We have a customer that runs a mobility loan service. They lend powered chairs to people in walk-up flats, and their own workshop does and pays for every repair. They want a stair-climbing tracked powered wheelchair: it drives normally indoors and on pavements, then takes its rider up and down ordinary stairs with the seat kept level. If power fails halfway up, it has to stay put. Plan on 300 a year.

The rider weighs up to 100 kg. Stairs go up to 40 degrees with 200 mm risers, and we want at least 30 steps a minute. On the flat it should do 6 km/h, manage 6-degree ramps and cover 15 km on a charge. Keep it under 720 mm wide when driving straight, and short enough for a lift cabin 1,400 mm deep with the leg rests lowered and short. Chair and batteries together should weigh no more than 115 kg. The seat must be at least 390 mm wide. People will stand on one lowered footplate as they get up, so allow 1,000 N there. It gets rained on. Their chargers are 24 V with a three-pin XLR plug, and they're keeping them. Worn parts must be replaceable with ordinary workshop tools, without welding.

Aim for about €5,000 in parts and labour. We're a normal small vehicle builder: we print, mill, weld, turn, saw and assemble here, and we have suppliers for castings, forgings, extrusions, sheet work, mouldings in plastic and rubber, bent tube, upholstery, woodwork, coatings and circuit boards.

## Design

## What the stair asks for

A 200 mm riser at 40 degrees puts the step noses 200 / sin 40 = 311 mm apart. The chair stands safely only if there is always a nose on each side of its weight line. The bearing length must therefore exceed two spans, 622 mm, with the weight line more than 311 mm from either end.

I size the drives for 232 kg: a 100 kg rider and my parts estimate of 132 kg, which is over the mass target.

- Stair: 232 × 9.81 × sin 40 / 2 = 731 N per side, plus friction.
- Ramp of 6 degrees: 238 N, plus about 45 N rolling resistance.
- One footplate: 1,000 N, about 0.63 m ahead of the seat's pivot, or 0.8 m with the leg rest fully let out.

## Wheels for the floor, tracks for the stair

| Option | At the brief's limits | Result |
|---|---|---|
| Tracks all the time | The full bearing length scrubs sideways in every indoor turn | Rejected |
| Three-wheel clusters | Wheels 311 apart need arms of 180; with 70 mm wheel radius they sweep 500 mm, and the chair must balance between steps | Rejected |
| Wheels, with a track carriage that lowers | Normal driving; more mechanism | Chosen |

Two driven 330 mm rear wheels and two 200 mm casters do the driving. Half the width is 254 to the chassis side, 3 plate, 4 gap and 64 tyre: 325, so 650 overall.

## A carriage with a knee

A rigid carriage pitches over the top edge as soon as the weight passes it. I split the carriage into front and rear sections with a knee that bends 40 degrees, so even on the steepest stair the front can lie on the stair while the rear is still on the landing. A bend of 31.5 degrees would leave a tilt of 8.5 over the edge. The knee's actuator measures 274 mm with the knee straight and 330 at the full bend, so it has a stroke of 80 mm from 270. The middle belt's cleats reach 70 mm from the knee's axis and the rear section's nearest cross tube starts at 81, so they pass at any bend. Straightened, it bears over 360 + 169 + 195 = 724 mm.

The split leaves 169 mm between the two main pulleys. A fixed skid there would carry a nose but not drive it. A narrow middle belt bridges the gap, so every nose is on a driven belt.

A rocker carries the rear section and two 270 mm links carry the front. On a steep stair the rocker swings the carriage forward under the rider. At 40 degrees I estimate the weight line 332 to 382 mm from the front idler and at least 340 mm from the heel.

## Drives and actuators

| Axis | Needed | Available |
|---|---|---|
| Each wheel | 283 N × 0.165 / 2 = 23 N m on the ramp | 15.5 rated, 62 peak |
| Each track | 731 N, or about 900 N with friction on the rails (estimate) | 51 N m / 0.050 m = about 1,000 N rated |
| Carriage lift | about 6 kN (estimate) | 8 kN on 53 to 71 mm |
| Knee | about 1.9 kN (estimate) | 3 kN on 72 to 83 mm |
| Seat levelling | about 3 kN moving (estimate); at rest, 1,000 N × 0.8 / 0.10 m = 8 kN | 8 kN moving and 10 kN at rest, on 79 to 100 mm |

The track gearmotors run through 90:1, giving 0.19 m/s, or 37 steps a minute. Their 2 N m brakes close without power and hold 180 N m at the pulley, against 37 N m from the slope. The actuator screws lock themselves. A power failure therefore leaves chair and seat where they are.

## Where the forces go

Both large actuators push on one cross beam, 30 mm either side of the middle. At their full 8 kN each, a 40 × 40 × 4 tube sees 8,000 × 224 / 6,300 = 285 MPa, and near 300 with its rounded corners. S235 would yield, so the beam is S355.

The leg rest hanger is a 22 × 3 tube in S355. A foot about 0.2 m from its axis gives 200 N m / 753 mm³, about 270 MPa.

The belts slide on polyethylene rails between their wheels. A row of lugs inside each main belt runs in grooves 14 mm wide in the wheels and rails, and keeps the belt on sideways.

## Materials and processes at 300 a year

The cost aim rules out large injection moulds and favours cut, folded and welded parts. It also decides for lead batteries, and for a backrest and leg rests set by hand.

| Pieces | Material | Process and what it asks |
|---|---|---|
| Chassis, inner track plates, seat frame | S235 | Laser-cut, folded or sawn, then welded; pivot and bearing seats bored afterwards |
| Front beam, rocker arms, links, lever rail, hangers | S355 | Plate or tube, where stress or knocks call for it |
| Outer track plates, motor plates | Aluminium 6061 | Laser-cut and bolted, to save mass |
| Pulleys | Aluminium 6061 | Turned, grooves milled |
| Idlers, jockey rollers | Acetal | Turned or sawn from rod |
| Slide rails | HDPE | Sawn strip with milled groove and ends |
| Caster forks | Aluminium A356 | Sand-cast with draft; seats machined |
| Shafts, knee trunnions | C45 | Turned; the pivot shaft sawn and faced |
| Pins, axles, caster and damper spacers | 11SMnPb30 | Turned or sawn bar |
| Pivot bushes | Phosphor bronze | Turned |
| Side shells | ABS | Vacuum-formed, trimmed; one-sided tool |
| Cushions | Foam and coated fabric | Foam poured in a mould |

The main bought parts are the gearmotors, actuators, dampers, belts, chains, wheels, pads, hand control, power modules and batteries. Bearings are standard sizes: 608, 6001, 6002 and 6004.

## Power and cables across three moving joints

Two 12 V, 33 Ah blocks in series suit the 24 V chargers; the XLR socket is in the hand control. A 70 A breaker is also the isolator. Each power module drives one wheel and one track motor, so a fault is traced by side.

Cables cross at the seat pivot, rocker and knee, with slack at each. The hand control's lead has a loop for armrest travel. The control board sits under a lid on a gasket, and its cables leave through a slit seal that lets plugs pass.

The controller lowers the carriage only when limit switches show both casters standing straight. Otherwise it waits, and the display asks the rider to drive straight, well back from any stair, until they trail. It doesn't do this by itself: it takes 150 mm, which at a stair head leads towards the edge.

## Assembly and repair

Weldments are bored and coated first. Casters, wheel drives, batteries and electronics go into the chassis. The carriage is built on the bench, then hung on its rocker and links. The seat frame follows and one 25 mm shaft pins it and the rocker. Cushions, armrests, leg rests and shells go on last.

The main belts come off sideways, together with an idler, once the damper, bridge, chain and outer plates are off; for the front one the link is unbolted too. The middle belt takes longest, because the drive pulley and track shaft must come out first.

## Check against the brief

| Target | Verdict |
|---|---|
| 100 kg rider, 40-degree stairs, 200 risers | To be tested with ballast; the estimated margin at the front is 332 − 311 = 21 mm, which a leaning rider can use up. The front section must grow by what a leaning rider shifts the weight line, to be worked out, and still stow clear of the casters, pass the footplates and fit the lift cabin |
| Seat kept level | Travel is enough: 44 degrees for a 40-degree stair; how well it keeps up over the top edge is to be tested |
| 30 steps a minute | Met at rated motor speed: 37 |
| Stays put without power | Met by calculation; test on a stair |
| 6 km/h | Met: 113 rpm, below the gear motors' rated 131, is 7 km/h on 330 mm wheels |
| 6-degree ramp | Torque met: 23 N m of 62 peak. It exceeds the continuous 15.5, so the time that the motors can climb must be worked out from their maker's heating data, then tested; if it is too short, they must be larger |
| 15 km | To be tested; 792 Wh nominal |
| Under 720 wide, driving straight | Met: 650; a caster turned crosswise reaches 402 from the middle |
| 1,400 lift cabin | Met: about 1,245 by linkage geometry, carriage stowed and casters forward |
| 115 kg | Missed: about 132 kg estimated. Would the customer accept it, or pay for aluminium frames and lithium batteries that suit the chargers, if a new estimate shows that they save enough? |
| Seat 390 wide | Met: 434 |
| 1,000 N on a lowered footplate | Missed once the leg rest is let out, otherwise to be tested: the hanger holds at the short setting, about 270 MPa, but the bought plastic footplate's strength is not known. Let out, the leg rest stops 15 degrees higher, and the foot, 0.39 m below its hinge, moves out to 0.2 + 0.39 × sin 15 = 0.3 m: 300 N m / 753 mm³ = 398 MPa. Fully let out, it stands another 0.12 × sin 38 further, at 0.37 m: 491 MPa. A raised or let-out leg rest would yield and must not be stood on. Stronger tubes must carry 1,000 N at every length with the leg rest lowered. The seat actuator holds: fully let out, the foot is about 0.8 m ahead of the seat's pivot and puts 8 kN on it, of the 10 kN that it takes at rest |
| Rain | To be tested |
| 24 V XLR charger | Voltage and plug met; current not shown. The charging path is fused at 7.5 A, so the customer must tell us the chargers' current and whether they suit sealed lead batteries; above about 6 A, the most that such a fuse should carry for hours, the fuses and charging leads must be resized |
| Repair without welding | Met by layout: slide rails and wheels are bolted on, belts come free once bolted parts are off, bearings and bushes are pressed or slipped in; times to be tested |
| €5,000 | Not costed: parts prices and labour must be added up before release; served by welded sheet, vacuum-formed shells, lead batteries and hand-set adjustments |

One hazard and one trade-off remain. When the shin tube is let out, the leg rest's stop bolt must move one hole on to clear the caster, and nothing forces that. The bolt's first hole must go, so that the leg rest stops clear at every length; set short, the footplate still ends behind the front of the casters. The hole can go only together with the stronger tubes, because the foot of a short leg rest then stands 0.3 m out too. On the floor a leg rest swings only about 8 degrees before it meets the shell, so it is lifted off instead.

Not yet in the model that follows:

- Holding up release: front section, leg rest tubes and stop, and the costing.
- For the customer to settle: the mass, which these changes raise, and the chargers' current and type.

design.py (build123d, millimetres) builds the pieces and their assembly, and ends with product, the parts list, where each made piece names the folder of its shop programs. Its other words: bodies: what moves as one, the first standing still; joins: how the copies of a body hold; joints: a tree, each at 0 in the pose drawn; stops: copies that meet at the end of a range; loops: pins that close a linkage; couples: gears, screws, belts and cables; followers: pushed along until they touch; springs: their two ends; cables: drawn only; order: each copy with the way it comes from, and how far; show: about six seconds of the product at work; carries: the load of its use; yearly: how many are made in a year; spec: the ratings, loads, sizes and flows of such a product; drives: what moves each axis; tools: tool points with their payload. Part 1 of 6:

FILE: design.py
"""Stair-climbing tracked power wheelchair, standing on a flight of steps with its tracks lowered and its seat levelled."""

import math
from collections import defaultdict
from contextlib import contextmanager
from functools import cache

from build123d import *


# Pairs are (rearward, up) in the side view of the frame that they belong to; names in _Y are distances from the middle plane.
SIDES = {"left": -1, "right": 1}
PITCHES = {3: 0.5, 4: 0.7, 5: 0.8, 6: 1, 8: 1.25, 10: 1.5, 12: 1.75}
CLEAR = {3: 3.4, 4: 4.5, 5: 5.5, 6: 6.6, 8: 9, 10: 11}
LEAD_IN = 0.5
PRESS, CAP_PRESS, ACETAL_PRESS = 0.07, 0.08, 0.09
BORING_STOCK = 0.8  # left in a seat that is bored after welding
INDEX_HOLE = 6.2  # for an M6 screw that is a pin
TYRE_STRETCH, SLEEVE_STRETCH = 0.025, 0.05  # solid tyres and sponge sleeves are this much under what they sit on
CLINCH_HOLE = 8.7  # M6 clinch nut
PIVOT_HOLE, POST_THREAD, SHAFT_THREAD, AXLE_THREAD = 8.2, 12, 14, 16  # for an M8 bolt that is a pivot; depths of tapped holes
B608, B6001, B6002, B6004 = (8, 22, 7), (12, 28, 8), (15, 32, 9), (20, 42, 12)  # ISO 15 bore, outside, width
SEAT_FIT = 0.01  # k6 journals and K7 housings

AXLE_HEIGHT, NOSE_DOWN = 582, 22
STEP_RISE, STEP_WIDTH, LANDING = 150, 900, 420

# Rear wheels
TYRE_D, TYRE_W, TYRE_Y, TYRE_LUGS = 330, 64, 293, 72
RIM_D, RIM_SEAT_D, RIM_W, SPOKES, SPOKE_ANGLE = 226, 208, 50, 5, 16
HUB_Y, HUB_D, HUB_FLANGE_D, HUB_FLANGE, HUB_SPIGOT_D = 262, 32, 80, (26, 34), 36
HUB_BOLT_R, HUB_BOLT_ANGLE, RIM_WEB = 32, 29, 6
CAP_D, CAP_H = 40, 21
AXLE = (0, TYRE_D / 2)

# Gearmotors: the 17 mm shaft with a 6 x 6 key that wheelchair drives have
SHAFT_D, SHAFT_SEAT, SHAFT_COLLAR_D, KEY_W, KEY_L, KEY_TOP, KEYWAY_TOP = 17, 45, 22, 6, 36, 11, 11.3
GEARBOX_R, GEARBOX_W, GEARBOX_TOP, WORM_OFFSET, MOTOR_INSET, MOTOR_D, MOTOR_END = 50, 54, 70, 46, 34, 66, 226
TRACK_BOX_R, TRACK_MOUNT_R, TRACK_INSET = 43, 34, 34  # the track gearbox keeps above the edge of its plate
BRACKET_T, BRACKET_W, BRACKET_FOOT, TOP_SCREWS, DRIVER_HOLE = 5, 50, (-12, 28), ((2, 11), (2, 39)), 14  # the screws stand inward from the mounting face
PILOT_D, PILOT_H, QUILL_D, MOUNT_R, MOUNT_ANGLES, MOTOR_TILT = 30, 2.5, 25, 42, (80, 170, 260), 14

# Casters
CASTER_D, CASTER_W, CASTER_Y, CASTER_RIM_D, CASTER_HUB_W = 200, 50, 264, 114, 44
STEM_X, TRAIL, CASTER_WEB, CASTER_BOLT_R, CASTER_BOLT_ANGLE = -761, 38, 12, 33, 5
CASTER_AXLE = (STEM_X - TRAIL, CASTER_D / 2)
FORK_RAKE, FORK_TOP, FORK_HALF, FORK_EYE_R, FORK_GAP, FORK_CROWN, FORK_PAD, FORK_STOCK = 19, 146, 38, 16, 54, 106, 12, 2
FORK_RIDGE, FORK_EDGE, FORK_FACET, FORK_SPOT_Y, FORK_SPOT_D, FORK_BOLT_Y, FORK_BOLT_Z = 38, 33, (29, 116), 35, 21, 30, 220
HEAD_D, HEAD_Z, HEAD_L, STEM_D, STEM_FOOT, STEM_RELIEF, STEM_RELIEF_D = 50, 262, 62, 20, 208, 3, 7.8  # full thrust against a kerb puts 3.6 kN on the lower bearing, which bears 5
STEM_COLLAR_D, STEM_COLLAR_L, CAM_D, CAM_FLATS, CAM_NECK = 25, 3, 30, 26.4, 2
DETENT_BALL, DETENT_L, DETENT_STROKE, DETENT_SWITCH = 6, 36, 2, 0.5  # its switch opens when the caster is 14 degrees off straight
CHEEK_T, HOUSING_TOP, LAMP_Z, LAMP_D, LAMP_STUD = 2, 423, 346, 54, 13
CASTER_ARM, CASTER_ARM_L = (35, 15, 2), 111
HOUSING_FRONT = STEM_X - HEAD_D / 2 - CHEEK_T

# Chassis
SIDE_T, SIDE_Y = 3, 254
BEAM, BEAM_W, BEAM_H, BEAM_WALL, VENT_D = (-584, 338), 40, 40, 4, 4  # S355: the lift and seat actuators bend it to 165 MPa under the rider, and to 300 with their whole 16 kN
REAR_BEAM = (20, 20, 2)
PIVOT, PIVOT_D = (-150, 332), 25  # one shaft carries the seat and the rocker
BUSH_D, BUSH_L, BUSH_FLANGE, BOSS_D = 32, 18, 2, 40
TRAY_T, TRAY_X, TRAY_W, TRAY_Z, TRAY_H = 2, -339, 204, 246, 25
DECK_X, DECK_W, DECK_Z, DECK_H = 1, 116, 302, 11
BATTERY, BATTERY_Y, BATTERY_POST_D, STRAP_W, STRAP_T = (195, 130, 165), 131, 10, 25, 3  # U1 block
BATTERY_PAD, BATTERY_SHIM, POST_SLEEVE_L, SPONGE_SQUEEZE = (25, 110, 8), (60, 15, 4), 40, 3 / 8  # sponge takes up the scatter of the blocks
BATTERY_POST_Y, BATTERY_POST_L = (BATTERY[1] + BATTERY_POST_D) / 2 + BATTERY_SHIM[2] * (1 - SPONGE_SQUEEZE), BATTERY[2] + BATTERY_PAD[2] * (1 - SPONGE_SQUEEZE)
CLIP_BOLTS, CLIP_ANGLES, CLIP_REACH, CLIP_BAND, DAMPER_TOP = ((-164, 190), (-560, 284)), (100, 65), 14, 2.5, (-525, 255)

# Side shells: the rim, the edge of the flat face, and how far the wheel arch flares out
SHELL_Y, SHELL_DEPTH, SHELL_WALL, SHELL_SHEET, SHELL_HOLE = 258, 46, 2.5, 3, 8
SHELL_SCREWS, SHELL_POST_D, DIMPLE_D, DIMPLE_FLOOR_D, DIMPLE = ((-630, 363), (-401, 226), (-40, 419)), 12, 19, 14, 4
SHELL_POST_L = SHELL_Y + SHELL_DEPTH - DIMPLE - SHELL_WALL - SIDE_Y - SIDE_T
SHELL_NODES = [
    (-715, 408, -699, 408, 0), (-709, 425, -695, 414, 0), (-690, 436, -683, 418, 0), (-648, 447, -640, 422, 0),
    (-582, 460, -572, 427, 0), (-515, 481, -505, 441, 0), (-475, 493, -469, 452, 0), (-420, 483, -420, 457, 0),
    (-330, 471, -331, 454, 0), (-193, 459, -194, 444, 0), (-53, 447, -54, 433, 0), (40, 441, 36, 427, 0),
    (64, 435, 50, 423, 0), (78, 417, 58, 412, 0), (99, 380, 65, 398, 3), (120, 342, 69, 388, 10),
    (123, 318, 67, 383, 14), (106, 313, 60, 382, 16), (66, 335, 46, 386, 18), (12, 347, 2, 391, 18),
    (-58, 338, -72, 376, 17), (-120, 303, -143, 330, 14), (-162, 254, -190, 271, 9), (-196, 202, -222, 223, 3),
    (-236, 171, -252, 201, 0), (-299, 154, -303, 190, 0), (-378, 158, -372, 193, 0), (-450, 177, -436, 207, 0),
    (-514, 215, -496, 240, 0), (-572, 264, -554, 283, 0), (-627, 319, -614, 332, 0), (-672, 360, -661, 372, 0),
    (-704, 390, -692, 399, 0)]
SHELL_SEAMS = (6, 12, 24)  # the nodes where its sides meet
SHELL_SHOULDER = [(0, 0, 0), (0.08, 0.42, 0.4), (0.13, 0.82, 1.1), (0.2, 1, 1.9), (0.62, 1, 0), (1, 1, 0)]  # Bezier poles: share of the way in, of the depth, of the flare

# Tracks
CLEAT_PITCH, CLEAT_H, CLEAT_W, BELT_W, BELT_T, TOOTH_H = 45, 16, 20, 50, 8, 5
PULLEY_TEETH, PULLEY_D, PULLEY_W, GROOVE_R, GROOVE_DEPTH, TOOTH_PLAY = 14, 92, 52, 7.5, 6, 0.3  # round teeth in round grooves: they bear at the rim, on flanks 12 degrees from radial
PITCH_R = PULLEY_TEETH * CLEAT_PITCH / 2 / math.tau
IDLER_D, BELT_BACK = PULLEY_D - 2 * TOOTH_H, PULLEY_D / 2 + BELT_T
GUIDE_H, GUIDE_W, GUIDE_L, GUIDE_DRAFT, GUIDE_PLAY = 15, 12, 13, 6, 1  # a row of lugs down the middle of each belt runs in a groove of every wheel and rail, 10 deep or more
GUIDE_GROOVE_W, GUIDE_GROOVE_D = GUIDE_W + 2 * GUIDE_PLAY, PULLEY_D - 2 * (GUIDE_H + GUIDE_PLAY)
# A narrow belt, inboard of the others, runs from the axis of the rear belt's pulley to that of the front belt's, so that a step nose is on a driven belt all the way
MIDDLE_TEETH, MIDDLE_BELT_W, MIDDLE_GAP, MIDDLE_PULLEY_W, MIDDLE_PULLEY_GAP, MIDDLE_HUB_D, MIDDLE_FLATS, LONG_KEY_L = 29, 22, 24, 17, 3, 28, 10, 56
CHAIN_PITCH, CHAIN_LINKS, SPROCKET_TEETH, SPROCKET_T, SPROCKET_Y = 9.525, 66, 28, 5, 181  # ISO 606 06B-1
CHAIN_R = CHAIN_PITCH / 2 / math.sin(math.pi / SPROCKET_TEETH)
CHAIN_PLATE, AXLE_BOLT, AXLE_TAKE_UP = 7.2, 100, (-3, 1)  # the front pulley's axle moves in slots, and tensions the middle belt
JOCKEY_D, JOCKEY_POST_D, JOCKEY_Z, JOCKEY_TAKE_UP, NUT_NECK = 26, 18, -15.5, (-5, 4), 10  # a roller in upright slots lifts the chain's slack run and tensions it
SPROCKET_BORE, SPROCKET_BOLT_R, SPROCKET_HUB_D = 40, 28, 70
KNEE, CENTRE_ANGLE, REAR_ANGLE = (-212, 96), 9.5, -22  # both pulleys and the front idler are in one line, so that the carriage lies flat on the step noses
PULLEY_SPAN = (MIDDLE_TEETH - PULLEY_TEETH) * CLEAT_PITCH / 4
FRONT_SPAN, HEEL, TAIL = 360, (195, 0), (345, 173)  # the flat carriage bears over 724, more than two spans between step noses
PLATE_T, PLATE_GAP, FRONT_PLATE_Y, REAR_PLATE_Y, BRIDGE_Y, PLATE_DROP = 4, 56, 110, 116, 194, 46  # the backs of the belts stand 8 below the plates and the chains
PULLEY_GAP = (PLATE_GAP - PULLEY_W) / 2
BRIDGE_GAP = BRIDGE_Y - FRONT_PLATE_Y - PLATE_T
JOCKEY, BRIDGE_POSTS, BRIDGE_POST_D, BRIDGE_BOSS_D, BRIDGE_BOSS_L = (-PULLEY_SPAN / 2, JOCKEY_Z), ((-76, 21), (-93, 21)), 14, 38, 10
MOTOR_BOSSES, MOTOR_BOSS_D = ((-57, 23), (-56, -5), (-253, 4)), 14
AXLE_COLLAR_D, TENSION_TRAVEL, TENSION_BOLT, TENSION_BLOCK, TENSION_L = 18, 8, 100, 14, 12
JACK_BOLT, TAIL_BAR, TAIL_BAR_SETBACK = 70, 12, 58
TENSION_X, INNER_TENSION_X = (length - FRONT_SPAN - 3 for length in (TENSION_BOLT, JACK_BOLT))
RAIL_H, RAIL_BOLT_Z, RAIL_CLEAR, RAIL_TIP, RAIL_RAMP = 25, -23, 2, 5, (8, 2)
CROSS_D, CROSS_WALL, FRONT_CROSS, REAR_CROSSES = 30, 2, (-165, 0), ((95, 12), (268, 132))
LASH_EYE, LASH_HOLE = (-175, 24), 8
TRUNNION_D, TRUNNION_BORE, TRUNNION_T, TRUNNION_FLANGE_D, KNEE_EYE_D, KNEE_EYE_R, KNEE_PLAY = 35, 25, 2, 42, 40, 30, 0.1
SHIM, CIRCLIP_GROOVE_D, CIRCLIP_T, CIRCLIP_EDGE, PULLEY_RECESS = (45, 0.5), 33, 1.5, 3, (52, 4)  # DIN 988 35 x 45 and DIN 471 35
MOTOR_PLATE_Y = FRONT_PLATE_Y - MIDDLE_GAP - PLATE_T

# Carriage linkage
LINK_FOOT, LINK_L, LINK_LEAN, LINK_W, LINK_T, LINK_EYE_R = (-120, 0), 270, 21, 20, 6, 14
LINK_BUSH_D, LINK_BUSH_FLANGE, LINK_PLAY = 16, 6, 0.3
LINK_STACK = LINK_BUSH_FLANGE + LINK_T + LINK_PLAY
# With the knee flat, the carriage is stowed at the first end of the lift; at the other it is swung forward under the rider, for a stair of 40 degrees.
# There the weight line of chair and rider lies 332 to 382 from the front idler, as the seat leans, and 340 or more from the heel; the noses are 311 apart.
LIFT_RANGE, KNEE_FLAT, KNEE_BEND = (-37.5, 40), CENTRE_ANGLE - REAR_ANGLE, 40  # the knee bends as far as the steepest stair
ROCKER_L, ROCKER_LEAN, ROCKER_HALF, ROCKER_WALL, ROCKER_CLIP = 265, 20.5, 195, 5, (0, -130)
ROCKER_TIE, TIE_D, TIE_WALL = (0, -190), 25, 1.5  # it makes a frame of the two arms, against side loads
LUG_T, LUG_R, EYE_W, PIN_D, PIN_HOLE, CLEVIS_GAP = 4, 12, 20, 10, 10.2, 20.6
ANCHOR, ACTUATOR_Y, LIFT_LEVER, SEAT_LEVER = (-548, 358), 30, (-10, 70), (-30, 96)
KNEE_ANCHOR, KNEE_LEVER = (-128, 18), (-29, 78)
LIFT_ACTUATOR, SEAT_ACTUATOR, KNEE_ACTUATOR = (335, 110), (360, 110), (270, 80)  # closed length, stroke
LARGE_MOTOR, SMALL_MOTOR = (46, 150), (40, 104)  # an actuator's motor: its diameter, which is also its offset, and how far it reaches from the eye
DAMPER, DAMPER_Y, DAMPER_EYE_W, DAMPER_PIN_D = (230, 160), 218, 10, 12

# Seat frame, about its pivot
SEAT_LEVEL, SEAT_RANGE, SEAT_T, SEAT_Y, SEAT_TOP = 26, (-NOSE_DOWN, 22), 3, 222, 111
RAIL_SECTION, LEVER_RAIL, SEAT_RAILS, SEAT_BOSS_L, HEAD_HOLE = (40, 20, 2), (60, 25, 2), (-352, 15), 25, 12
CUSHION_X, CUSHION_L, CUSHION_W, CUSHION_H, CUSHION_CORNER, CUSHION_ROUND = -164, 444, 434, 112, 25, 22
FOAM_DRAFT, WELT, WELT_COVE, SEAM_W, SEAM_H = 1.5, 2.5, 1.8, 4, 0.8
BOARD_T, COVER_T, BOARD_SCREW_Y, TEE_NUT_D, CABLE_HOLE, CABLE_HOLE_D = 9, 1, 150, 7.5, (8, 58), 14

# Backrest, about its folding axis
HINGE_T, HINGE_BOLTS, RECLINE_PIVOT, RECLINE_R, RECLINE = 5, ((29, 135), (85, 140)), (143, 271), 32, 25
RECLINE_INDEX, RECLINE_STEPS = (42, -38), 3  # radius and angle of the screw that pins the recline from inside
FOLD, BACK_LEAN, UPPER_HINGE_T, FOLD_D, FOLD_BUSH_D = (206, 364), 8, 4, 12, 16
UPRIGHT, UPRIGHT_Y, UPRIGHT_FOOT, TOP_TUBE_Z, TOP_TUBE_D, BACK_RAIL_Z, BACK_KNOB_Y = (25, 20, 1.5), 208, -75, 203, 25, 135, 172
STOP_D, STOP_L, COPE, RAIL_SLEEVE_D, BACK_FOLDED = 16, 20, 6, 10, -117.5
BACK_STOP = (-(UPRIGHT[0] + STOP_D) / 2, -60)
LATCH, LATCH_PIN_D, LATCH_HOLE, LATCH_STROKE, LATCH_THREAD, LATCH_BEVEL = (0, -52), 6, 6.4, 6, 14, 4.5  # on the right
UPPER_HINGE_Y = SEAT_Y + SEAT_T + HINGE_T
BACK_T, EAR_T, BACK_SHELL = 2, 3, ((204, -100), (204, 100), (134, 326))  # half width and height of its corners
BACK_PAD, BACK_FLAT, BACK_WING, BACK_THICK, BACK_TAPER, BACK_ROUND = ((198, -205), (198, 178), (108, 354)), 70, 19, 53, 1.2, 16
BACK_SCREWS = [(y, z) for y in (-45, 45) for z in (-50, 250)]

# Armrests
SOCKET, SOCKET_X, SOCKET_Z, SOCKET_L, ARM_KNOB_Z, SOCKET_DRILL = (35, 15, 2), -34, 20, 173, 170, 7
POST, POST_R, POST_FOOT, POST_CRANK_Z, POST_CRANK, POST_BEND_R, POST_SLANT, POST_TOP = (30, 10), 2, 40, 248, 22, 20, 32, 358
POST_X = SOCKET_X + (SOCKET[0] - POST[0]) / 2 - SOCKET[2]
POST_Y = SEAT_Y + SEAT_T + SOCKET[2] + POST[1] / 2
ARM_Y = POST_Y + 2 * POST_BEND_R * (1 - math.cos(math.radians(POST_CRANK))) + POST_SLANT * math.sin(math.radians(POST_CRANK))
ARM_PIVOT, ARM_STOP_R, ARM_BAR, ARM_BAR_X, ARM_CHEEK_T, ARM_SCREWS = (-2, 352), 16, (20, 12), (-228, -20), 3, (-205, -100)
ARM_PAD_Z, ARM_SLEEVE_D, ARM_PIN_D, POST_EAR_T, ARM_TRAVEL = 368, 10, 5, 8, (-60, 90)
DIMPLE_PITCH, DOG_D, DOG_HOLE, DOG_DEPTH, ARM_FLIP, POST_HOLE = 15, 5.5, 5.8, 3.5, 110, (4, 20)  # the dog point of the knob enters a row of holes in the post
ARM_RIVETS, RIVET_D, RIVET_HOLE, ARM_BOLT_HOLE = ((-44, 363), (-26, 363)), 3, 3.1, 6.2
ARM_PIN_HOLE, FOOT_PIN_HOLE = 4.97, 7.97  # reamed under size for m6 dowels
SCREW_BOSS_D, SCREW_BOSS_L, SHIN_BOSS_D, SHIN_BOSS_L = 14, 10, 12, 6
PLUG_L, PLUG_WALL, PLUG_RIB, PLUG_GRIP, PLUG_SLIT = 10, 1.2, 0.7, 0.3, 1.5  # the ribs stand PLUG_GRIP proud of the bore
TUBE_D, TUBE_WALL, SLIDE_D, SLIDE_WALL, HEAVY_WALL = 22, 1.8, 18, 2, 3  # with the heavy wall, 1000 N on a lowered footplate bends the S355 hanger to 270 MPa
CONTROL_Z, CONTROL_SLEEVE, CONTROL_TUBE, CONTROL_TABS, CONTROL_KNOB_X, CONTROL_SCREW_X = 330, (-258, -134), (-345, -154), (-200, -152), -227, -331
CONTROL_Y = ARM_Y + ARM_BAR[1] / 2 + ARM_CHEEK_T + TUBE_D / 2
STICK, STICK_LEAN = (-12, 63), 10  # its ball, from the screw that holds the hand control

# Leg rests
LEG_POST, LEG_POST_Y, LEG_POST_Z, LEG_STAY, LEG_STAY_Z = -397, 211, (8, 135), (20, 15, 1.5), 71
POST_TIE, POST_TIE_COPE, COLLAR_D, COLLAR_L, HANGER_LUG_R, HANGER_LUG_T = (20, 25, 1.5), 5, 28, 14, 15, 8
BLOCK_SPAN, BLOCK_SKEW, BLOCK_H, BLOCK_W, BLOCK_END, BLOCK_HORN, BLOCK_BORE, BLOCK_PIN_L = 37, 55, 28, 46, 17, 2, TUBE_D + 0.2, 35
RELEASE_Z, RELEASE_H, RELEASE_NOSE, RELEASE_W, RELEASE_TURN, RELEASE_R, RELEASE_SLEEVE_D, RELEASE_HOLE = 6, 30, (46, 110), 20, 8, 21.5, 10, 13
BLOCK_Z = RELEASE_Z + RELEASE_H + 0.3
CATCH_D, CATCH_L, CATCH_FLOOR_R, CATCH_W, CATCH_PLAY, CATCH_ANGLE = 34, 36, 13, 8, 0.1, 114  # the notch lies where the tooth's load points at the lever's axis, so that no load lifts it out
SPRING_D, SPRING_WIRE, SPRING_L, SPRING_FREE, SPRING_COILS, SPRING_HOLE = 6, 0.8, 14, 18, 7, 6.5  # 15 N fitted and 26 N released, 12 N at the lever's nose
HANGER_X = LEG_POST - BLOCK_SPAN * math.cos(math.radians(BLOCK_SKEW))
HANGER_Y = LEG_POST_Y - BLOCK_SPAN * math.sin(math.radians(BLOCK_SKEW))
LEG_PIVOT, HOOP_R, HOOP_BEND, KINK_R, KINK_RUN, LEG_LEAN, LEG_L, BEND_GRIP = (-486, 242), 50, 126, 38, 33, 23, 196, 33  # the straights that the bender grips are milled off
EYE_D, EYE_BORE, KNUCKLE_COPE_D, COPE_HORN, KNUCKLE_T, KNUCKLE_W, KNUCKLE_SPAN, NYLON_T = 24, 12, 28, 8, 5, 16, 55, 1.6
LEG_Y = HANGER_Y - 1  # so that the arc passes the hanger
ARC_R, ARC_W, LEG_LIFT, LEG_STEP, KNEE_SCREWS, KNEE_SPACER_L = 60, 22, 30, 15, (252, 282), 14
INDEX_BOSS_D, INDEX_BOSS_L, INDEX_GAP, INDEX_PIN_D, INDEX_STROKE, INDEX_LEVER = 18, 22, 0.3, 8, 7, 236  # the lever draws a pin out of a row of holes in the arc
LEG_SWING = 110  # raised, and with the seat tilted back, a leg rest swings out over the shell; as the chair stands on the floor it swings 8 degrees, and is lifted off
CALF_SLEEVE_D, CALF_SLEEVE_L, CALF_T, CALF_TILT, CALF_REACH, CALF_ARM, CALF_H, CALF_SCREWS = 28, 56, 3, 11, 74, 106, 50, (50, 94)
CALF_PAD, CALF_BOLTS, CALF_SLOT, CALF_GRUB = (114, 186, 32), ((46, -12), (46, 12), (26, 0)), 22, 6
CALF_BRACKET_T, CALF_FLUTES, CALF_FLUTE = 4, (24, 34, 44, 54), (4, 1)  # width and depth of the flutes between its ribs
SHIN_IN, SHIN_OUT, SHIN_BEND_R, SHIN_FOOT, FOOT_PIN, FOOT_PIN_D, SHIN_CLAMP = 158, 25, 36, 61, 32, 8, 16
SHIN_TRAVEL, SHIN_PITCH, FOOT_FLIP, FOOT_SLOT_PLAY, WAVE_T = (-30, 120), 15, 86, 0.6, 0.5
# So that the caster swivels behind the footplate and the front belt passes it, the bolt that stops the leg rest goes one hole on when the shin is let out; they then keep 20 apart at every length.
LEG_CLEAR = LEG_STEP

# Electrics
PCB, PCB_T, PCB_CORNER, PCB_HOLES, PCB_LIFT = (90, 120), 1.6, 3, (80, 110), 8
LID, LID_T, LID_CORNER, LID_DRAFT, LID_POST_Y, LID_SLOT, LID_SLOT_Z, GASKET = (104, 160), 2.5, 8, 1, 68, (116, 24), 19, (5, 3)
MODULE, MODULE_Y, MODULE_SCREW_X = (96, 120, 38), 146, 40
BREAKER_SPOT, CONTACTOR_X, SWITCHGEAR_Y, SWITCHGEAR_SCREW = (12, -110), -320, 229, 30  # the breaker stands on the front beam, within reach behind the left calf pad
FUSES, FUSE_BLOCK, FUSE_SCREW = (-262, -224), (28, 24, 22), 18
SENSOR_Y, PLUG_PITCH, MODULE_PLUG_Z, ACTUATOR_PLUG_Z, STUD_X = -130, 17, 27, 15, 12
# The sockets of the control board stand upright in one row, with a clear lane before them; their plugs go on from above, with the lid off.
# For each: where its cable passes the lid's seal (across, high), that cable's diameter, where the socket stands, and the height of its mated plug
SOCKET_ROW_X = -16
SOCKETS = {"left lamp": (-44, 14, 4, -53, 8), "left module": (-43.5, 5, 5, -41, 9.8), "feed": (-25.5, 5, 6, -24.5, 16.5), "sensor": (-18, 14, 4, -6, 9.8),
           "hand control": (17, 14, 6, 17, 16.5), "right module": (42.5, 5, 5, 40, 9.8), "right lamp": (44, 14, 4, 53, 8)}


def polar(r, angle, about=(0, 0)):
    return about[0] + r * math.cos(math.radians(angle)), about[1] + r * math.sin(math.radians(angle))


def heading(a, b):
    return math.degrees(math.atan2(b[1] - a[1], b[0] - a[0]))


def frame(parent, at, angle=0):
    """A side-view frame, turned nose-down by angle."""
    return parent * Pos(at[0], 0, at[1]) * Rot(0, -angle, 0)


def seen(point, source, target):
    """A side-view point of one frame, in another."""
    place = (target.inverse() * frame(source, point)).position
    return place.X, place.Z


WORLD = Location()
CHASSIS = frame(frame(WORLD, (0, AXLE_HEIGHT), NOSE_DOWN), (0, -AXLE[1]))
REAR = frame(CHASSIS, KNEE, REAR_ANGLE)
CENTRE = frame(CHASSIS, KNEE, CENTRE_ANGLE)
FRONT = frame(CENTRE, (-PULLEY_SPAN, 0))
TAIL_RUN = frame(REAR, HEEL, heading(HEEL, TAIL))
ROCKER = frame(CHASSIS, PIVOT, ROCKER_LEAN)
MOTOR = frame(CHASSIS, AXLE, -MOTOR_TILT)
BRACKET_BEND = seen((BRACKET_FOOT[0], GEARBOX_TOP + 2 * BRACKET_T), MOTOR, CHASSIS)
FORK = frame(CHASSIS, CASTER_AXLE, -FORK_RAKE)
SEAT = frame(CHASSIS, PIVOT, -SEAT_LEVEL)
BACK = frame(SEAT, FOLD, -BACK_LEAN)
HOOP_CENTRE, HANGER_CENTRE = (LEG_PIVOT[0], LEG_PIVOT[1] - HOOP_R), (HANGER_X - HOOP_R, LEG_PIVOT[1] - HOOP_R)
KINK_CENTRE = polar(KINK_R, 90 + HOOP_BEND, polar(KINK_RUN, 180 + HOOP_BEND, polar(HOOP_R, 90 + HOOP_BEND, HOOP_CENTRE)))
LEG = frame(SEAT, polar(KINK_R, -LEG_LEAN, KINK_CENTRE), -LEG_LEAN)
CALF = frame(LEG, (0, -CALF_SLEEVE_L / 2 - 1), CALF_TILT)
SHIN_BEND = LEG_LEAN - 4
SHIN_END = frame(frame(LEG, (SHIN_BEND_R, -LEG_L - SHIN_OUT), SHIN_BEND), (-SHIN_BEND_R, -SHIN_FOOT))
LINK_TOP = polar(LINK_L, 90 + LINK_LEAN, seen(LINK_FOOT, FRONT, CHASSIS))
ROCKER_FOOT = seen((0, -ROCKER_L), ROCKER, REAR)
FRONT_WHEELS, MIDDLE_WHEELS, REAR_WHEELS = [(0, 0), (-FRONT_SPAN, 0)], [(0, 0), (-PULLEY_SPAN, 0)], [(0, 0), HEEL, TAIL]
DRIVE_TURN = 70  # where a groove of the drive pulley and a gap of its sprocket point, from the line of the chain
FRONT_TURN = DRIVE_TURN - PULLEY_SPAN / CHAIN_PITCH * 360 / SPROCKET_TEETH
TAIL_L = math.dist(HEEL, TAIL)
TAIL_BAR_AT = frame(TAIL_RUN, (TAIL_L - TAIL_BAR_SETBACK, 0))
# Each rail lies between two wheels of its run, given as (place when slack, radius), and has so many bolts, the outer ones so far from its tips.
RAILS = {"Long rail": ((TENSION_TRAVEL - FRONT_SPAN, IDLER_D / 2), (AXLE_TAKE_UP[0], PULLEY_D / 2), 4, 46),
         "Middle rail": ((AXLE_TAKE_UP[1] - PULLEY_SPAN, IDLER_D / 2), (0, PULLEY_D / 2), 2, 30),
         "Short rail": ((0, PULLEY_D / 2), (HEEL[0], IDLER_D / 2), 2, 46),
         "Tail rail": ((0, IDLER_D / 2), (TAIL_L - TENSION_TRAVEL, IDLER_D / 2), 3, 30)}

# ---------------------------------------------------------------- features

UP, DOWNWARD = (Align.CENTER, Align.CENTER, Align.MIN), (Align.CENTER, Align.CENTER, Align.MAX)
CUT = Mode.SUBTRACT


def outline(*corners, r=0, mode=Mode.ADD):
    """A polygon of the open sketch; a corner is (x, y), rounded by r, or (x, y, its own radius)."""
    edges, ends = [], []
    for before, corner, after in zip(corners[-1:] + corners[:-1], corners, corners[1:] + corners[:1]):
        p, radius = Vector(*corner[:2]), corner[2] if len(corner) > 2 else r
        u, v = (Vector(*before[:2]) - p).normalized(), (Vector(*after[:2]) - p).normalized()
        half = math.acos(u.dot(v)) / 2
        ends.append((p + u * radius / math.tan(half), p + v * radius / math.tan(half)))
        if radius:
            edges.append(Edge.make_three_point_arc(ends[-1][0], p + (u + v).normalized() * radius * (1 / math.sin(half) - 1), ends[-1][1]))
    edges += [Edge.make_line(a[1], b[0]) for a, b in zip(ends, ends[1:] + ends[:1]) if (a[1] - b[0]).length > 1e-6]
    face = Face(Wire(edges))
    add(face if face.normal_at().Z > 0 else -face, mode=mode)


def hull(*circles, mode=Mode.ADD):
    """What a band round these circles (x, y, radius) takes in; they are listed anticlockwise."""
    pairs = list(zip(circles, circles[1:] + circles[:1]))
    normals = [heading(a, b) - math.degrees(math.acos((a[2] - b[2]) / math.dist(a[:2], b[:2]))) for a, b in pairs]
    edges = []
    for (a, b), n, m in zip(pairs, normals, normals[1:] + normals[:1]):
        edges.append(Edge.make_line(polar(a[2], n, a), polar(b[2], n, b)))
        edges.append(Edge.make_three_point_arc(polar(b[2], n, b), polar(b[2], n + (m - n) % 360 / 2, b), polar(b[2], m, b)))
    add(Face(Wire(edges)), mode=mode)


def discs(d, *centres, mode=Mode.ADD):
    with Locations(*centres):
        Circle(d / 2, mode=mode)


def holes(d, *centres):
    discs(d, *centres, mode=CUT)


def arc_slot(centre, r, start, span, width, mode=CUT):
    SlotArc(Edge.make_three_point_arc(*(polar(r, start + k * span / 2, centre) for k in range(3))), width, mode=mode)


def step(d, z0, z1, mode=Mode.ADD):
    """A turned step along z."""
    with Locations((0, 0, z0)):
        Cylinder(d / 2, z1 - z0, align=UP, mode=mode)


def bore(d, z0, z1):
    step(d, z0, z1, CUT)


def rims(part, *circles):
    """The round edges of these (diameter, z)."""
    return [e for e in part.edges().filter_by(GeomType.CIRCLE) if any(abs(2 * e.radius - d) < 1e-3 and (e.arc_center - Vector(0, 0, z)).length < 1e-3 for d, z in circles)]


def drilled(d, depth, at=(0, 0, 0), along=(0, 0, 1), point=False):
    """A hole from at; a blind one ends in the drill's point."""
    add(Solid.make_cylinder(d / 2, depth, Plane(at, z_dir=along)), mode=CUT)
    if point:
        add(Solid.make_cone(d / 2, 0, d / 2 / math.tan(math.radians(59)), Plane(Vector(at) + Vector(along) * depth, z_dir=along)), mode=CUT)


def tap_drill(d):
    return math.ceil((d - PITCHES[d]) * 10 - 1e-6) / 10


def tapped(d, depth, at=(0, 0, 0), along=(0, 0, 1)):
    """A blind thread, drilled three pitches deeper."""
    drilled(tap_drill(d), depth + 3 * PITCHES[d], at, along, point=True)
    drilled(d, depth, at, along)


def cross_hole(d, at, along, span):
    drilled(d, span, Vector(at) - Vector(along) * span / 2, along)


def box_section(w, h, wall):
    """Cold-formed hollow section."""
    RectangleRounded(w, h, wall + 0.5)
    RectangleRounded(w - 2 * wall, h - 2 * wall, 0.5, mode=CUT)


def ring(d, inside):
    Circle(d / 2)
    Circle(inside / 2, mode=CUT)


def flange(a, b, t, height, angle=90):
    """Folds a flange up from the edge a to b of a sheet that lies on z = 0, at an inner radius of t.
    height: of the flat part, or its far corners as (along the edge, height)."""
    length, flat = math.dist(a, b), Plane((*a, 0), x_dir=(b[0] - a[0], b[1] - a[1], 0), z_dir=(0, 0, 1))
    axis = Axis(flat.from_local_coords((length, 0, 2 * t)), -flat.x_dir)
    root = Face(Wire.make_polygon([flat.from_local_coords(p) for p in ((0, 0, 0), (length, 0, 0), (length, 0, t), (0, 0, t))]))
    add(Solid.revolve(root, angle, axis))
    corners = height if isinstance(height, list) else [(length, height), (0, height)]
    web = Face(Wire.make_polygon([flat.from_local_coords((x, -y, 0)) for x, y in [(0, 0), (length, 0), *corners]]))
    add(Solid.extrude(web, (0, 0, t)).rotate(axis, angle))


def bent_path(start, course, *moves):
    """The centre line of a bent bar in the xy plane: a move is a straight length, or (degrees to the left, radius)."""
    edges = []
    for move in moves:
        if isinstance(move, tuple):
            turn, side = move[0], math.copysign(90, move[0])
            centre = polar(move[1], course + side, start)
            middle, end = (polar(move[1], course - side + k * turn, centre) for k in (0.5, 1))
            edges.append(Edge.make_three_point_arc(start, middle, end))
            course += turn
        else:
            edges.append(Edge.make_line(start, end := polar(move, course, start)))
        start = end
    return Wire(edges)


def across(path):
    """The plane of a bar's first section, its x toward the left of the path."""
    return Plane(path @ 0, x_dir=Vector(0, 0, 1).cross(path % 0), z_dir=path % 0)


def lofted(rows, fullness=0.42):
    """A smooth body along x through rows (x, width, bottom, top)."""
    sections = []
    for x, width, z0, z1 in rows:
        section = Face.make_rect(width, z1 - z0, Plane((x, 0, (z0 + z1) / 2), x_dir=(0, 1, 0), z_dir=(1, 0, 0)))
        sections.append(section.fillet_2d(fullness * min(width, z1 - z0), section.vertices()))
    loft(sections)


def round_wheels(wheels, radius, count, phase=0):
    """Even places along a band round the wheels, from where it leaves the first one: (x, y, outward direction)."""
    legs = list(zip(wheels, wheels[1:] + wheels[:1]))
    normals = [heading(a, b) - 90 for a, b in legs]
    wraps = [(m - n) % 360 for n, m in zip(normals, normals[1:] + normals[:1])]
    total, places = sum(math.dist(*leg) for leg in legs) + math.tau * radius, []
    for k in range(count):
        s = (phase + k * total / count) % total
        for (a, b), n, wrap in zip(legs, normals, wraps):
            if s <= math.dist(a, b):
                places.append((*polar(radius, n, polar(s, n + 90, a)), n))
                break
            s -= math.dist(a, b)
            if s <= math.radians(wrap) * radius:
                places.append((*polar(radius, n + math.degrees(s / radius), b), n + math.degrees(s / radius)))
                break
            s -= math.radians(wrap) * radius
    return places


# ---------------------------------------------------------------- chassis


def mount_holes(about, tilt, r=MOUNT_R):
    return [polar(r, angle + tilt, about) for angle in MOUNT_ANGLES]


def track_mount_holes():
    return mount_holes((0, 0), MOTOR_TILT, TRACK_MOUNT_R)


def make_chassis_side():
    nose = STEM_X + math.sqrt((HEAD_D / 2) ** 2 - (CASTER_Y - SIDE_Y - SIDE_T) ** 2)
    with BuildPart() as part:
        with BuildSketch():
            outline((nose, HEAD_Z + 3, 0), (-700, 284), (-660, 303), (-610, 314), (-540, 240), (-415, 210), (-230, 200), (-170, 172), (-60, 150), (-20, 108), (30, 112), (66, 160),
                    (88, 250), (112, 300), (96, 340), (-25, 436), (-55, 436), (-110, 372), (-300, 330), (-470, 335), (-560, 378), (-650, 378), (nose, HEAD_Z + HEAD_L + 16, 0), r=15)
            outline((-555, 345), (-500, 280), (-460, 280), (-460, 308), r=8, mode=CUT)
            outline((-430, 284), (-215, 284), (-215, 322), (-300, 308), (-430, 310), r=6, mode=CUT)
            outline((-185, 215), (-75, 195), (-45, 235), (-45, 275), (-185, 285), r=10, mode=CUT)
            outline((-85, 345), (15, 345), (-40, 410), r=8, mode=CUT)
            outline((34, 226), (60, 226), (78, 284), (34, 284), r=8, mode=CUT)
            holes(PIVOT_D + 0.2, PIVOT)
            holes(PILOT_D + 0.3, AXLE)
            holes(CLEAR[6], *CLIP_BOLTS, *mount_holes(AXLE, -MOTOR_TILT))
        extrude(amount=SIDE_T)
    return part.part


def breaker_screws():
    return [(BREAKER_SPOT[0], BEAM_H / 2, SIDE_Y - BREAKER_SPOT[1] + k * SWITCHGEAR_SCREW) for k in (-1, 1)]


def make_front_beam():
    with BuildPart() as part:
        with BuildSketch():
            box_section(BEAM_W, BEAM_H, BEAM_WALL)
        extrude(amount=2 * SIDE_Y)
        drilled(VENT_D, 2 * BEAM_WALL, (BEAM_W / 2, 0, SIDE_Y), (-1, 0, 0))  # weld vent
        for at in breaker_screws():
            drilled(5, 2 * BEAM_WALL, at, (0, -1, 0))
    return part.part


def box_tube(section, length):
    with BuildPart() as part:
        with BuildSketch():
            box_section(*section)
        extrude(amount=length)
    return part.part


def make_caster_arm():
    """It closes the caster housing into a box, back to the front beam."""
    return box_tube(CASTER_ARM, CASTER_ARM_L)


def make_rear_beam():
    with BuildPart() as part:
        add(box_tube(REAR_BEAM, 2 * SIDE_Y))
        drilled(VENT_D, 2 * REAR_BEAM[2], (0, -REAR_BEAM[1] / 2, SIDE_Y), (0, 1, 0))  # weld vent
    return part.part


def make_motor_bracket():
    """Its foot is screwed on the gearbox; its upright leg takes the wheel's camber moment into the rear beam."""
    (heel, toe), half = BRACKET_FOOT, BRACKET_W / 2
    with BuildPart() as part:
        with BuildSketch():
            outline((heel, -half), (toe, -half), (toe, half), (heel, half))
            holes(CLEAR[6], *((x, inset - half) for x, inset in TOP_SCREWS))
        extrude(amount=BRACKET_T)
        flange((heel, half), (heel, -half), BRACKET_T, round(DECK_Z - BRACKET_BEND[1] - 2), 90 - MOTOR_TILT)
    return part.part


def make_link_lug():
    x, under, back = BEAM[0] - BEAM_W / 2, BEAM[1] - BEAM_H / 2, BEAM[0] + BEAM_W / 2
    with BuildPart() as part:
        with BuildSketch():
            hull((*LINK_TOP, LINK_EYE_R), (back + 4, under - 2, 8), (back + 4, under + 22, 6))
            outline((x - 20, under), (back, under), (back, under + BEAM_H), (x - 20, under + BEAM_H), mode=CUT)
            holes(10.2, LINK_TOP)
        extrude(amount=LINK_T)
    return part.part


def make_anchor_lug():
    with BuildPart() as part:
        with BuildSketch():
            hull((BEAM[0] + BEAM_W / 2 - 7, BEAM[1] - 8, 10), (*ANCHOR, LUG_R), (BEAM[0] + 4, BEAM[1] + 44, 6))
            outline((BEAM[0] - BEAM_W, BEAM[1] - BEAM_H), (BEAM[0] + BEAM_W / 2, BEAM[1] - BEAM_H), (BEAM[0] + BEAM_W / 2, BEAM[1] + BEAM_H / 2), (BEAM[0] - BEAM_W, BEAM[1] + BEAM_H / 2), mode=CUT)
            holes(PIN_HOLE, ANCHOR)
        extrude(amount=LUG_T)
    return part.part


def channel(width, height):
    """Folds the open part's sheet up along both long edges."""
    x = width / 2 - 2 * TRAY_T
    flange((x, -SIDE_Y), (x, SIDE_Y), TRAY_T, height - 2 * TRAY_T)
    flange((-x, SIDE_Y), (-x, -SIDE_Y), TRAY_T, height - 2 * TRAY_T)


def make_battery_tray():
    with BuildPart() as part:
        with BuildSketch():
            Rectangle(TRAY_W - 4 * TRAY_T, 2 * SIDE_Y)
            with Locations((0, -BATTERY_Y), (0, BATTERY_Y)):
                RectangleRounded(150, 96, 12, mode=CUT)
            RectangleRounded(150, 76, 12, mode=CUT)
            holes(CLEAR[5], *[(CONTACTOR_X - TRAY_X + k * SWITCHGEAR_SCREW, -SWITCHGEAR_Y) for k in (-1, 1)])
            holes(CLEAR[5], *[(FUSES[0] - TRAY_X, FUSES[1] + k * FUSE_SCREW) for k in (-1, 1)])
        extrude(amount=TRAY_T)
        channel(TRAY_W, TRAY_H)
    return part.part


def module_screws(s):
    return [(k * MODULE_SCREW_X, s * (MODULE_Y + k * (MODULE[1] / 2 - 8))) for k in (-1, 1)]


def pcb_holes():
    return [(i * PCB_HOLES[0] / 2, k * PCB_HOLES[1] / 2) for i in (-1, 1) for k in (-1, 1)]


def make_electronics_deck():
    with BuildPart() as part:
        with BuildSketch():
            Rectangle(DECK_W - 4 * TRAY_T, 2 * SIDE_Y)
            holes(CLEAR[5], *module_screws(-1), *module_screws(1))
            with Locations((0, -MODULE_Y), (0, MODULE_Y)):
                RectangleRounded(64, 84, 12, mode=CUT)
            holes(4.2, *pcb_holes())  # clinch stand-offs
            for x, inset in TOP_SCREWS:
                head = seen((x, GEARBOX_TOP), MOTOR, CHASSIS)
                holes(DRIVER_HOLE, *((head[0] + (DECK_Z - head[1]) * math.tan(math.radians(MOTOR_TILT)) - DECK_X, s * (SIDE_Y - inset)) for s in SIDES.values()))
        extrude(amount=TRAY_T)
        channel(DECK_W, DECK_H)
    return part.part


def make_battery_post():
    with BuildPart() as part:
        step(BATTERY_POST_D, 0, BATTERY_POST_L)
        tapped(5, POST_THREAD, (0, 0, BATTERY_POST_L), (0, 0, -1))
    return part.part


def make_battery_strap():
    with BuildPart() as part:
        with BuildSketch():
            RectangleRounded(STRAP_W, 2 * BATTERY_POST_Y + 16, 6)
            holes(CLEAR[5], (0, -BATTERY_POST_Y), (0, BATTERY_POST_Y))
        extrude(amount=STRAP_T)
    return part.part


def make_shell_post():
    with BuildPart() as part:
        step(SHELL_POST_D, 0, SHELL_POST_L)
        chamfer(rims(part, (SHELL_POST_D, SHELL_POST_L)), LEAD_IN)
        tapped(5, POST_THREAD, (0, 0, SHELL_POST_L), (0, 0, -1))
    return part.part


DAMPER_SPACER_L = DAMPER_Y - DAMPER_EYE_W / 2 - BRIDGE_Y - PLATE_T
DAMPER_POST_L = SIDE_Y - DAMPER_Y - DAMPER_EYE_W / 2 - DAMPER_SPACER_L


def make_damper_post():
    return tapped_boss(STOP_D, 8, DAMPER_POST_L)


def make_housing_cheek():
    with BuildPart() as part:
        with BuildSketch():
            outline((HOUSING_FRONT, HEAD_Z - 2, 0), (-724, HEAD_Z - 2, 4), (-700, 290, 60), (-655, 306, 120), (-624, 311, 2), (-702, 384, 12), (-752, 386, 50), (HOUSING_FRONT + 4, HOUSING_TOP, 2), (HOUSING_FRONT, HOUSING_TOP, 0))
        extrude(amount=CHEEK_T)
    return part.part


def make_housing_front():
    with BuildPart() as part:
        with BuildSketch():
            outline((-HEAD_D / 2, HEAD_Z - 2), (HEAD_D / 2, HEAD_Z - 2), (HEAD_D / 2, HOUSING_TOP), (-HEAD_D / 2, HOUSING_TOP))
            with Locations((0, HOUSING_TOP - 27)):
                RectangleRounded(38, 26, 4, mode=CUT)
            holes(CLEAR[8], (0, LAMP_Z))
        extrude(amount=CHEEK_T)
    return part.part


def bored_seats(part, d, depth, length, stock=0):
    """A seat with a lead-in at each end of a hub, stock under its size."""
    bore(d - stock, 0, depth)
    bore(d - stock, length - depth, length)
    chamfer(rims(part, (d - stock, 0), (d - stock, length)), LEAD_IN + stock / 2)


def bearing_seats(part, bearing, length, through, fit=SEAT_FIT):
    """Seats at both ends of a hub, with a shoulder behind each outer ring."""
    bore(through, 0, length)
    bored_seats(part, bearing[1] - fit, bearing[2], length)


def head_tube_blank(stock=0):
    with BuildPart() as part:
        step(HEAD_D, 0, HEAD_L)
        bore(B6004[1] - 5, 0, HEAD_L)
        bored_seats(part, B6004[1] - SEAT_FIT, B6004[2], HEAD_L, stock)
    return part.part


def make_head_tube():
    with BuildPart() as part:
        add(head_tube_blank())
        drilled(10, HEAD_D, (0, 0, HEAD_L / 2), (1, 0, 0))  # for the detent
    return part.part


PIVOT_L = 2 * (SIDE_Y + SIDE_T)


def make_pivot_shaft():
    with BuildPart() as part:
        step(PIVOT_D, 0, PIVOT_L)
        chamfer(rims(part, (PIVOT_D, 0), (PIVOT_D, PIVOT_L)), 1)
        tapped(8, AXLE_THREAD)
        tapped(8, AXLE_THREAD, (0, 0, PIVOT_L), (0, 0, -1))
    return part.part


def sleeve(d, inside, length):
    with BuildPart() as part:
        step(d, 0, length)
        bore(inside, 0, length)
        chamfer(rims(part, (d, 0), (d, length), (inside, 0), (inside, length)), 0.3)
    return part.part


def flanged_bush(d, inside, length, flange_d, flange_t):
    """The flange stands on z = 0, and the shank points to -z."""
    with BuildPart() as part:
        step(flange_d, 0, flange_t)
        step(d, -length, 0)
        bore(inside, -length, flange_t)
        chamfer(rims(part, (d, -length), (inside, -length), (inside, flange_t), (flange_d, flange_t)), 0.3)
    return part.part


def make_pivot_bush():
    """Its bore closes by the press, and leaves 0.13 round the shaft."""
    return flanged_bush(BUSH_D + PRESS, PIVOT_D + 0.2, BUSH_L, BOSS_D, BUSH_FLANGE)


PIVOT_SPACER_L = SIDE_Y - SEAT_Y - SEAT_T - 0.3


def make_pivot_spacer():
    """Its spigot holds it in the seat's boss, and it is faced to suit the two weldments."""
    return flanged_bush(BUSH_D + ACETAL_PRESS, PIVOT_D + 0.5, SEAT_BOSS_L - BUSH_L - 1, 36, PIVOT_SPACER_L)


# ---------------------------------------------------------------- side shells


def closed_curve(points, knots, seams):
    """A smooth ring through the points, in one edge from each of the seams to the next."""
    curve = Edge.make_spline(points, periodic=True, parameters=knots)
    ends = [0, *(points[k] for k in seams), 1]
    return Wire([curve.trim(a, b) for a, b in zip(ends, ends[1:])])

@cache
def shell_skin(seams=SHELL_SEAMS):
    """The outside of the left shell, lofted from its rim on z = 0 up to its flat face."""
    rim, knots, section = [node[:2] for node in SHELL_NODES], [0], Edge.make_bezier(*SHELL_SHOULDER)
    for a, b in zip(rim, rim[1:] + rim[:1]):
        knots.append(knots[-1] + math.dist(a, b) ** 0.7)
    rings = [[Vector(x + (fx - x) * way, y + (fy - y) * way, SHELL_DEPTH * rise + flare * swell) for x, y, fx, fy, flare in SHELL_NODES] for way, rise, swell in (section @ (k / 12) for k in range(13))]
    return Solid.make_loft([closed_curve(points, knots, seams) for points in rings])


@cache
def shell_room():
    """The room inside, one wall from the skin; it runs on past the rim."""
    skin, count, levels = shell_skin(()).faces().filter_by(GeomType.BSPLINE)[0], 130, 16
    rings = [[skin.position_at(i / count, k / levels) - skin.normal_at(i / count, k / levels) * SHELL_WALL for i in range(count)] for k in range(levels + 1)]
    rings[0] = [p + (p - q) * ((p.Z + 1) / (q.Z - p.Z)) for p, q in zip(rings[0], rings[1])]
    rings[-1] = [Vector(p.X, p.Y, SHELL_DEPTH - SHELL_WALL) for p in rings[-1]]
    return Solid.make_loft([closed_curve(points, list(range(count + 1)), range(26, count, 26)) for points in rings])


def dimple(x, y, wall=0):
    """The recess for a screw's head, or its underside one wall further in."""
    slope = (DIMPLE_D - DIMPLE_FLOOR_D) / 2 / DIMPLE
    floor, height = DIMPLE_FLOOR_D / 2 + wall * (math.hypot(1, slope) - slope), DIMPLE + (wall / 2 if wall else 1)
    return Solid.make_cone(floor, floor + slope * height, height, Plane((x, y, SHELL_DEPTH - DIMPLE - wall)))


@cache
def make_side_shell_left():
    with BuildPart() as part:
        add(shell_skin())
        add(shell_room(), mode=CUT)
        for x, y in SHELL_SCREWS:
            add(dimple(x, y, SHELL_WALL))
            add(dimple(x, y), mode=CUT)
            drilled(SHELL_HOLE, 2 * SHELL_WALL, (x, y, SHELL_DEPTH - DIMPLE), (0, 0, -1))
    return part.part


def mirrored(shape):
    with BuildPart() as part:
        add(mirror(shape, Plane.XZ, mode=Mode.PRIVATE))
    return part.part


def make_side_shell_right():
    return mirrored(make_side_shell_left())


# ---------------------------------------------------------------- wheels and casters


def keyway(z0, z1):
    with Locations((0, 0, z0)):
        Box(KEYWAY_TOP, KEY_W, z1 - z0, align=(Align.MIN, Align.CENTER, Align.MIN), mode=CUT)


def hub_bolts():
    return [polar(HUB_BOLT_R, HUB_BOLT_ANGLE + k * 90) for k in range(4)]


def make_wheel_hub():
    with BuildPart() as part:
        step(HUB_D, 0, HUB_FLANGE[0])
        step(HUB_FLANGE_D, *HUB_FLANGE)
        step(HUB_SPIGOT_D, HUB_FLANGE[1], SHAFT_SEAT)
        bore(SHAFT_D, 0, SHAFT_SEAT)
        chamfer(rims(part, (HUB_D, 0), (SHAFT_D, 0), (HUB_SPIGOT_D, SHAFT_SEAT), *((HUB_FLANGE_D, z) for z in HUB_FLANGE)), LEAD_IN)
        keyway(0, SHAFT_SEAT)
        for x, y in hub_bolts():
            drilled(6, HUB_FLANGE[1] - HUB_FLANGE[0], (x, y, HUB_FLANGE[0]))
    return part.part


def make_hub_cap():
    with BuildPart() as part:
        step(CAP_D, 0, CAP_H)
        bore(HUB_SPIGOT_D - CAP_PRESS, 0, 6)
        bore(25, 0, CAP_H - 2)
        chamfer(rims(part, (CAP_D, CAP_H)), 3)
        chamfer(rims(part, (HUB_SPIGOT_D - CAP_PRESS, 0)), LEAD_IN)
    return part.part


FORK_BOLT = seen((STEM_X, FORK_BOLT_Z), CHASSIS, FORK)
FORK_SPOTS = [(0, FORK_SPOT_Y, 0), (FORK_BOLT[0], FORK_BOLT_Y, FORK_BOLT[1])]
STEM_SEAT = seen((STEM_X, STEM_FOOT), CHASSIS, FORK)
STEM_WAY = (-math.sin(math.radians(FORK_RAKE)), 0, math.cos(math.radians(FORK_RAKE)))


@cache
def fork_casting():
    """The ridge down each leg is the parting line."""
    eave = FORK_TOP - FORK_HALF * math.tan(math.radians(FORK_RAKE))
    with BuildPart() as part:
        with BuildSketch(Plane.XZ):
            outline((0, -FORK_EYE_R - 2, 0), (FORK_EYE_R - 3, -FORK_EYE_R + 2, 8), (FORK_HALF, eave, 3), (0, FORK_TOP, 0), (-FORK_HALF, eave, 3), (3 - FORK_EYE_R, -FORK_EYE_R + 2, 8))
        extrude(amount=FORK_RIDGE, both=True)
        with BuildSketch():
            outline((0, -FORK_RIDGE), (FORK_HALF, -FORK_EDGE), (FORK_HALF, FORK_EDGE), (0, FORK_RIDGE), (-FORK_HALF, FORK_EDGE), (-FORK_HALF, -FORK_EDGE))
        extrude(amount=FORK_TOP, both=True, mode=Mode.INTERSECT)
        with BuildSketch(Plane.YZ) as facets:
            outline(*both_halves([(FORK_RIDGE + 1, -30), (FORK_RIDGE + 1, FORK_FACET[1]), (FORK_FACET[0], FORK_TOP + 2)]))
        add(extrude(facets.sketch, amount=FORK_HALF + 1, both=True, taper=2, mode=Mode.PRIVATE), mode=Mode.INTERSECT)
        with BuildSketch(Plane.YZ) as gap:
            outline(*both_halves([(FORK_GAP / 2 - FORK_STOCK, -30), (FORK_GAP / 2 - FORK_STOCK, FORK_PAD), (FORK_GAP / 2 + FORK_STOCK, FORK_PAD + 6), (FORK_GAP / 2 + FORK_STOCK, FORK_CROWN, 14)]))
        for way in (-1, 1):
            extrude(gap.sketch, amount=way * (FORK_HALF + 1), taper=-1.5, mode=CUT)
    return part.part


def make_caster_fork():
    with BuildPart() as part:
        add(fork_casting())
        with Locations((0, 0, FORK_PAD + 6)):
            Box(2 * FORK_HALF, FORK_GAP, 3 * FORK_EYE_R, align=(Align.CENTER, Align.CENTER, Align.MAX), mode=CUT)
        for x, y, z in FORK_SPOTS:
            cross_hole(PIVOT_HOLE, (x, 0, z), (0, 1, 0), 2 * FORK_RIDGE)
            for s in SIDES.values():
                drilled(FORK_SPOT_D, FORK_RIDGE, (x, s * y, z), (0, s, 0))
        drilled(STEM_D, 80, Vector(STEM_SEAT[0], 0, STEM_SEAT[1]) - Vector(STEM_WAY) * 20, STEM_WAY)
    return part.part


STEM_SHOULDER, STEM_THREAD, STEM_WASHER_T = HEAD_Z - STEM_FOOT, 18, 4
STEM_JOURNAL = STEM_SHOULDER + HEAD_L - 0.5


def stem_blank():
    top = STEM_SHOULDER + HEAD_L + STEM_THREAD
    with BuildPart() as part:
        step(STEM_D - 0.04, 0, STEM_SHOULDER)
        step(STEM_COLLAR_D, STEM_SHOULDER - STEM_COLLAR_L, STEM_SHOULDER)
        step(B6004[0], STEM_SHOULDER, STEM_JOURNAL)
        step(STEM_RELIEF_D, STEM_JOURNAL, STEM_JOURNAL + STEM_RELIEF)
        step(10, STEM_JOURNAL + STEM_RELIEF, top)
        chamfer(rims(part, (STEM_D - 0.04, 0), (10, top)), 1)
        chamfer(rims(part, (B6004[0], STEM_JOURNAL)), LEAD_IN)
    return part.part


def make_caster_stem():
    with BuildPart() as part:
        add(stem_blank())
        cross_hole(PIVOT_HOLE, (0, 0, FORK_BOLT_Z - STEM_FOOT), (0, 1, 0), STEM_D)
    return part.part


STEM_SLEEVE_L = HEAD_L - 2 * B6004[2]


def stem_sleeve_blank():
    with BuildPart() as part:
        add(sleeve(STEM_COLLAR_D, B6004[0] + 0.2, STEM_SLEEVE_L))
        step(CAM_D, CAM_NECK, STEM_SLEEVE_L - CAM_NECK)
        bore(B6004[0] + 0.2, 0, STEM_SLEEVE_L)
    return part.part


def make_stem_sleeve():
    """The stem's nut clamps it in line with the fork; the detent's ball presses on its flats, and turns a lifted caster back to straight from 28 degrees either side."""
    with BuildPart() as part:
        add(stem_sleeve_blank())
        Box(CAM_FLATS, CAM_D + 2, STEM_SLEEVE_L, align=UP, mode=Mode.INTERSECT)
    return part.part


def make_stem_washer():
    return sleeve(STEM_COLLAR_D, 10.2, STEM_WASHER_T)


CASTER_SPACER_L = (FORK_GAP - CASTER_HUB_W) / 2


def make_caster_spacer():
    return sleeve(12, 8.2, CASTER_SPACER_L)


def make_caster_sleeve():
    return sleeve(12, 8.2, CASTER_HUB_W - 2 * B608[2])


# ---------------------------------------------------------------- track carriage


def on_centre(*points):
    return [(*seen(p[:2], FRONT, CENTRE), *p[2:]) for p in points]


def rail_tips(name):
    (a, ra), (b, rb) = RAILS[name][:2]
    reach = [math.sqrt((r + RAIL_CLEAR) ** 2 - (IDLER_D / 2 - RAIL_TIP) ** 2) for r in (ra, rb)]
    return a + reach[0], b - reach[1]


def rail_bolts(name):
    (start, end), (count, inset) = rail_tips(name), RAILS[name][2:]
    return [(start + inset + k * (end - start - 2 * inset) / (count - 1), RAIL_BOLT_Z) for k in range(count)]


def front_truss(place):
    """Windows and holes that both plates of the front section have; place turns front points into the sketch's."""
    outline(*place((-292, -7), (-190, -14), (-190, -4), (-236, -1)), r=1.5, mode=CUT)
    outline(*place((-246, 15), (-190, 10), (-190, 34)), r=3, mode=CUT)
    outline(*place((-152, 37), (-144, 15), (-92, 15)), r=3, mode=CUT)
    holes(10.2, *place(LINK_FOOT))
    holes(LASH_HOLE, *place(LASH_EYE))
    holes(CLEAR[6], *place(*rail_bolts("Long rail")))
    ends = place((-FRONT_SPAN - TENSION_TRAVEL / 2, 0), (-FRONT_SPAN + TENSION_TRAVEL, 0))
    hull(*((*end, CLEAR[8] / 2) for end in ends), mode=CUT)


def take_up_slot(width=8.4, beyond=0):
    """With its one screw eased from outside, the front belt draws the pulley's axle forward until the middle belt is taut."""
    hull(*((shift + k * beyond - PULLEY_SPAN, 0, width / 2) for shift, k in zip(AXLE_TAKE_UP, (-1, 1))), mode=CUT)


def jockey_slot(width=8.4, beyond=0):
    """With its one screw eased from outside, the jockey roller is pushed up until the chain is taut."""
    hull(*((JOCKEY[0], JOCKEY_Z + shift + k * beyond, width / 2) for shift, k in zip(JOCKEY_TAKE_UP, (-1, 1))), mode=CUT)
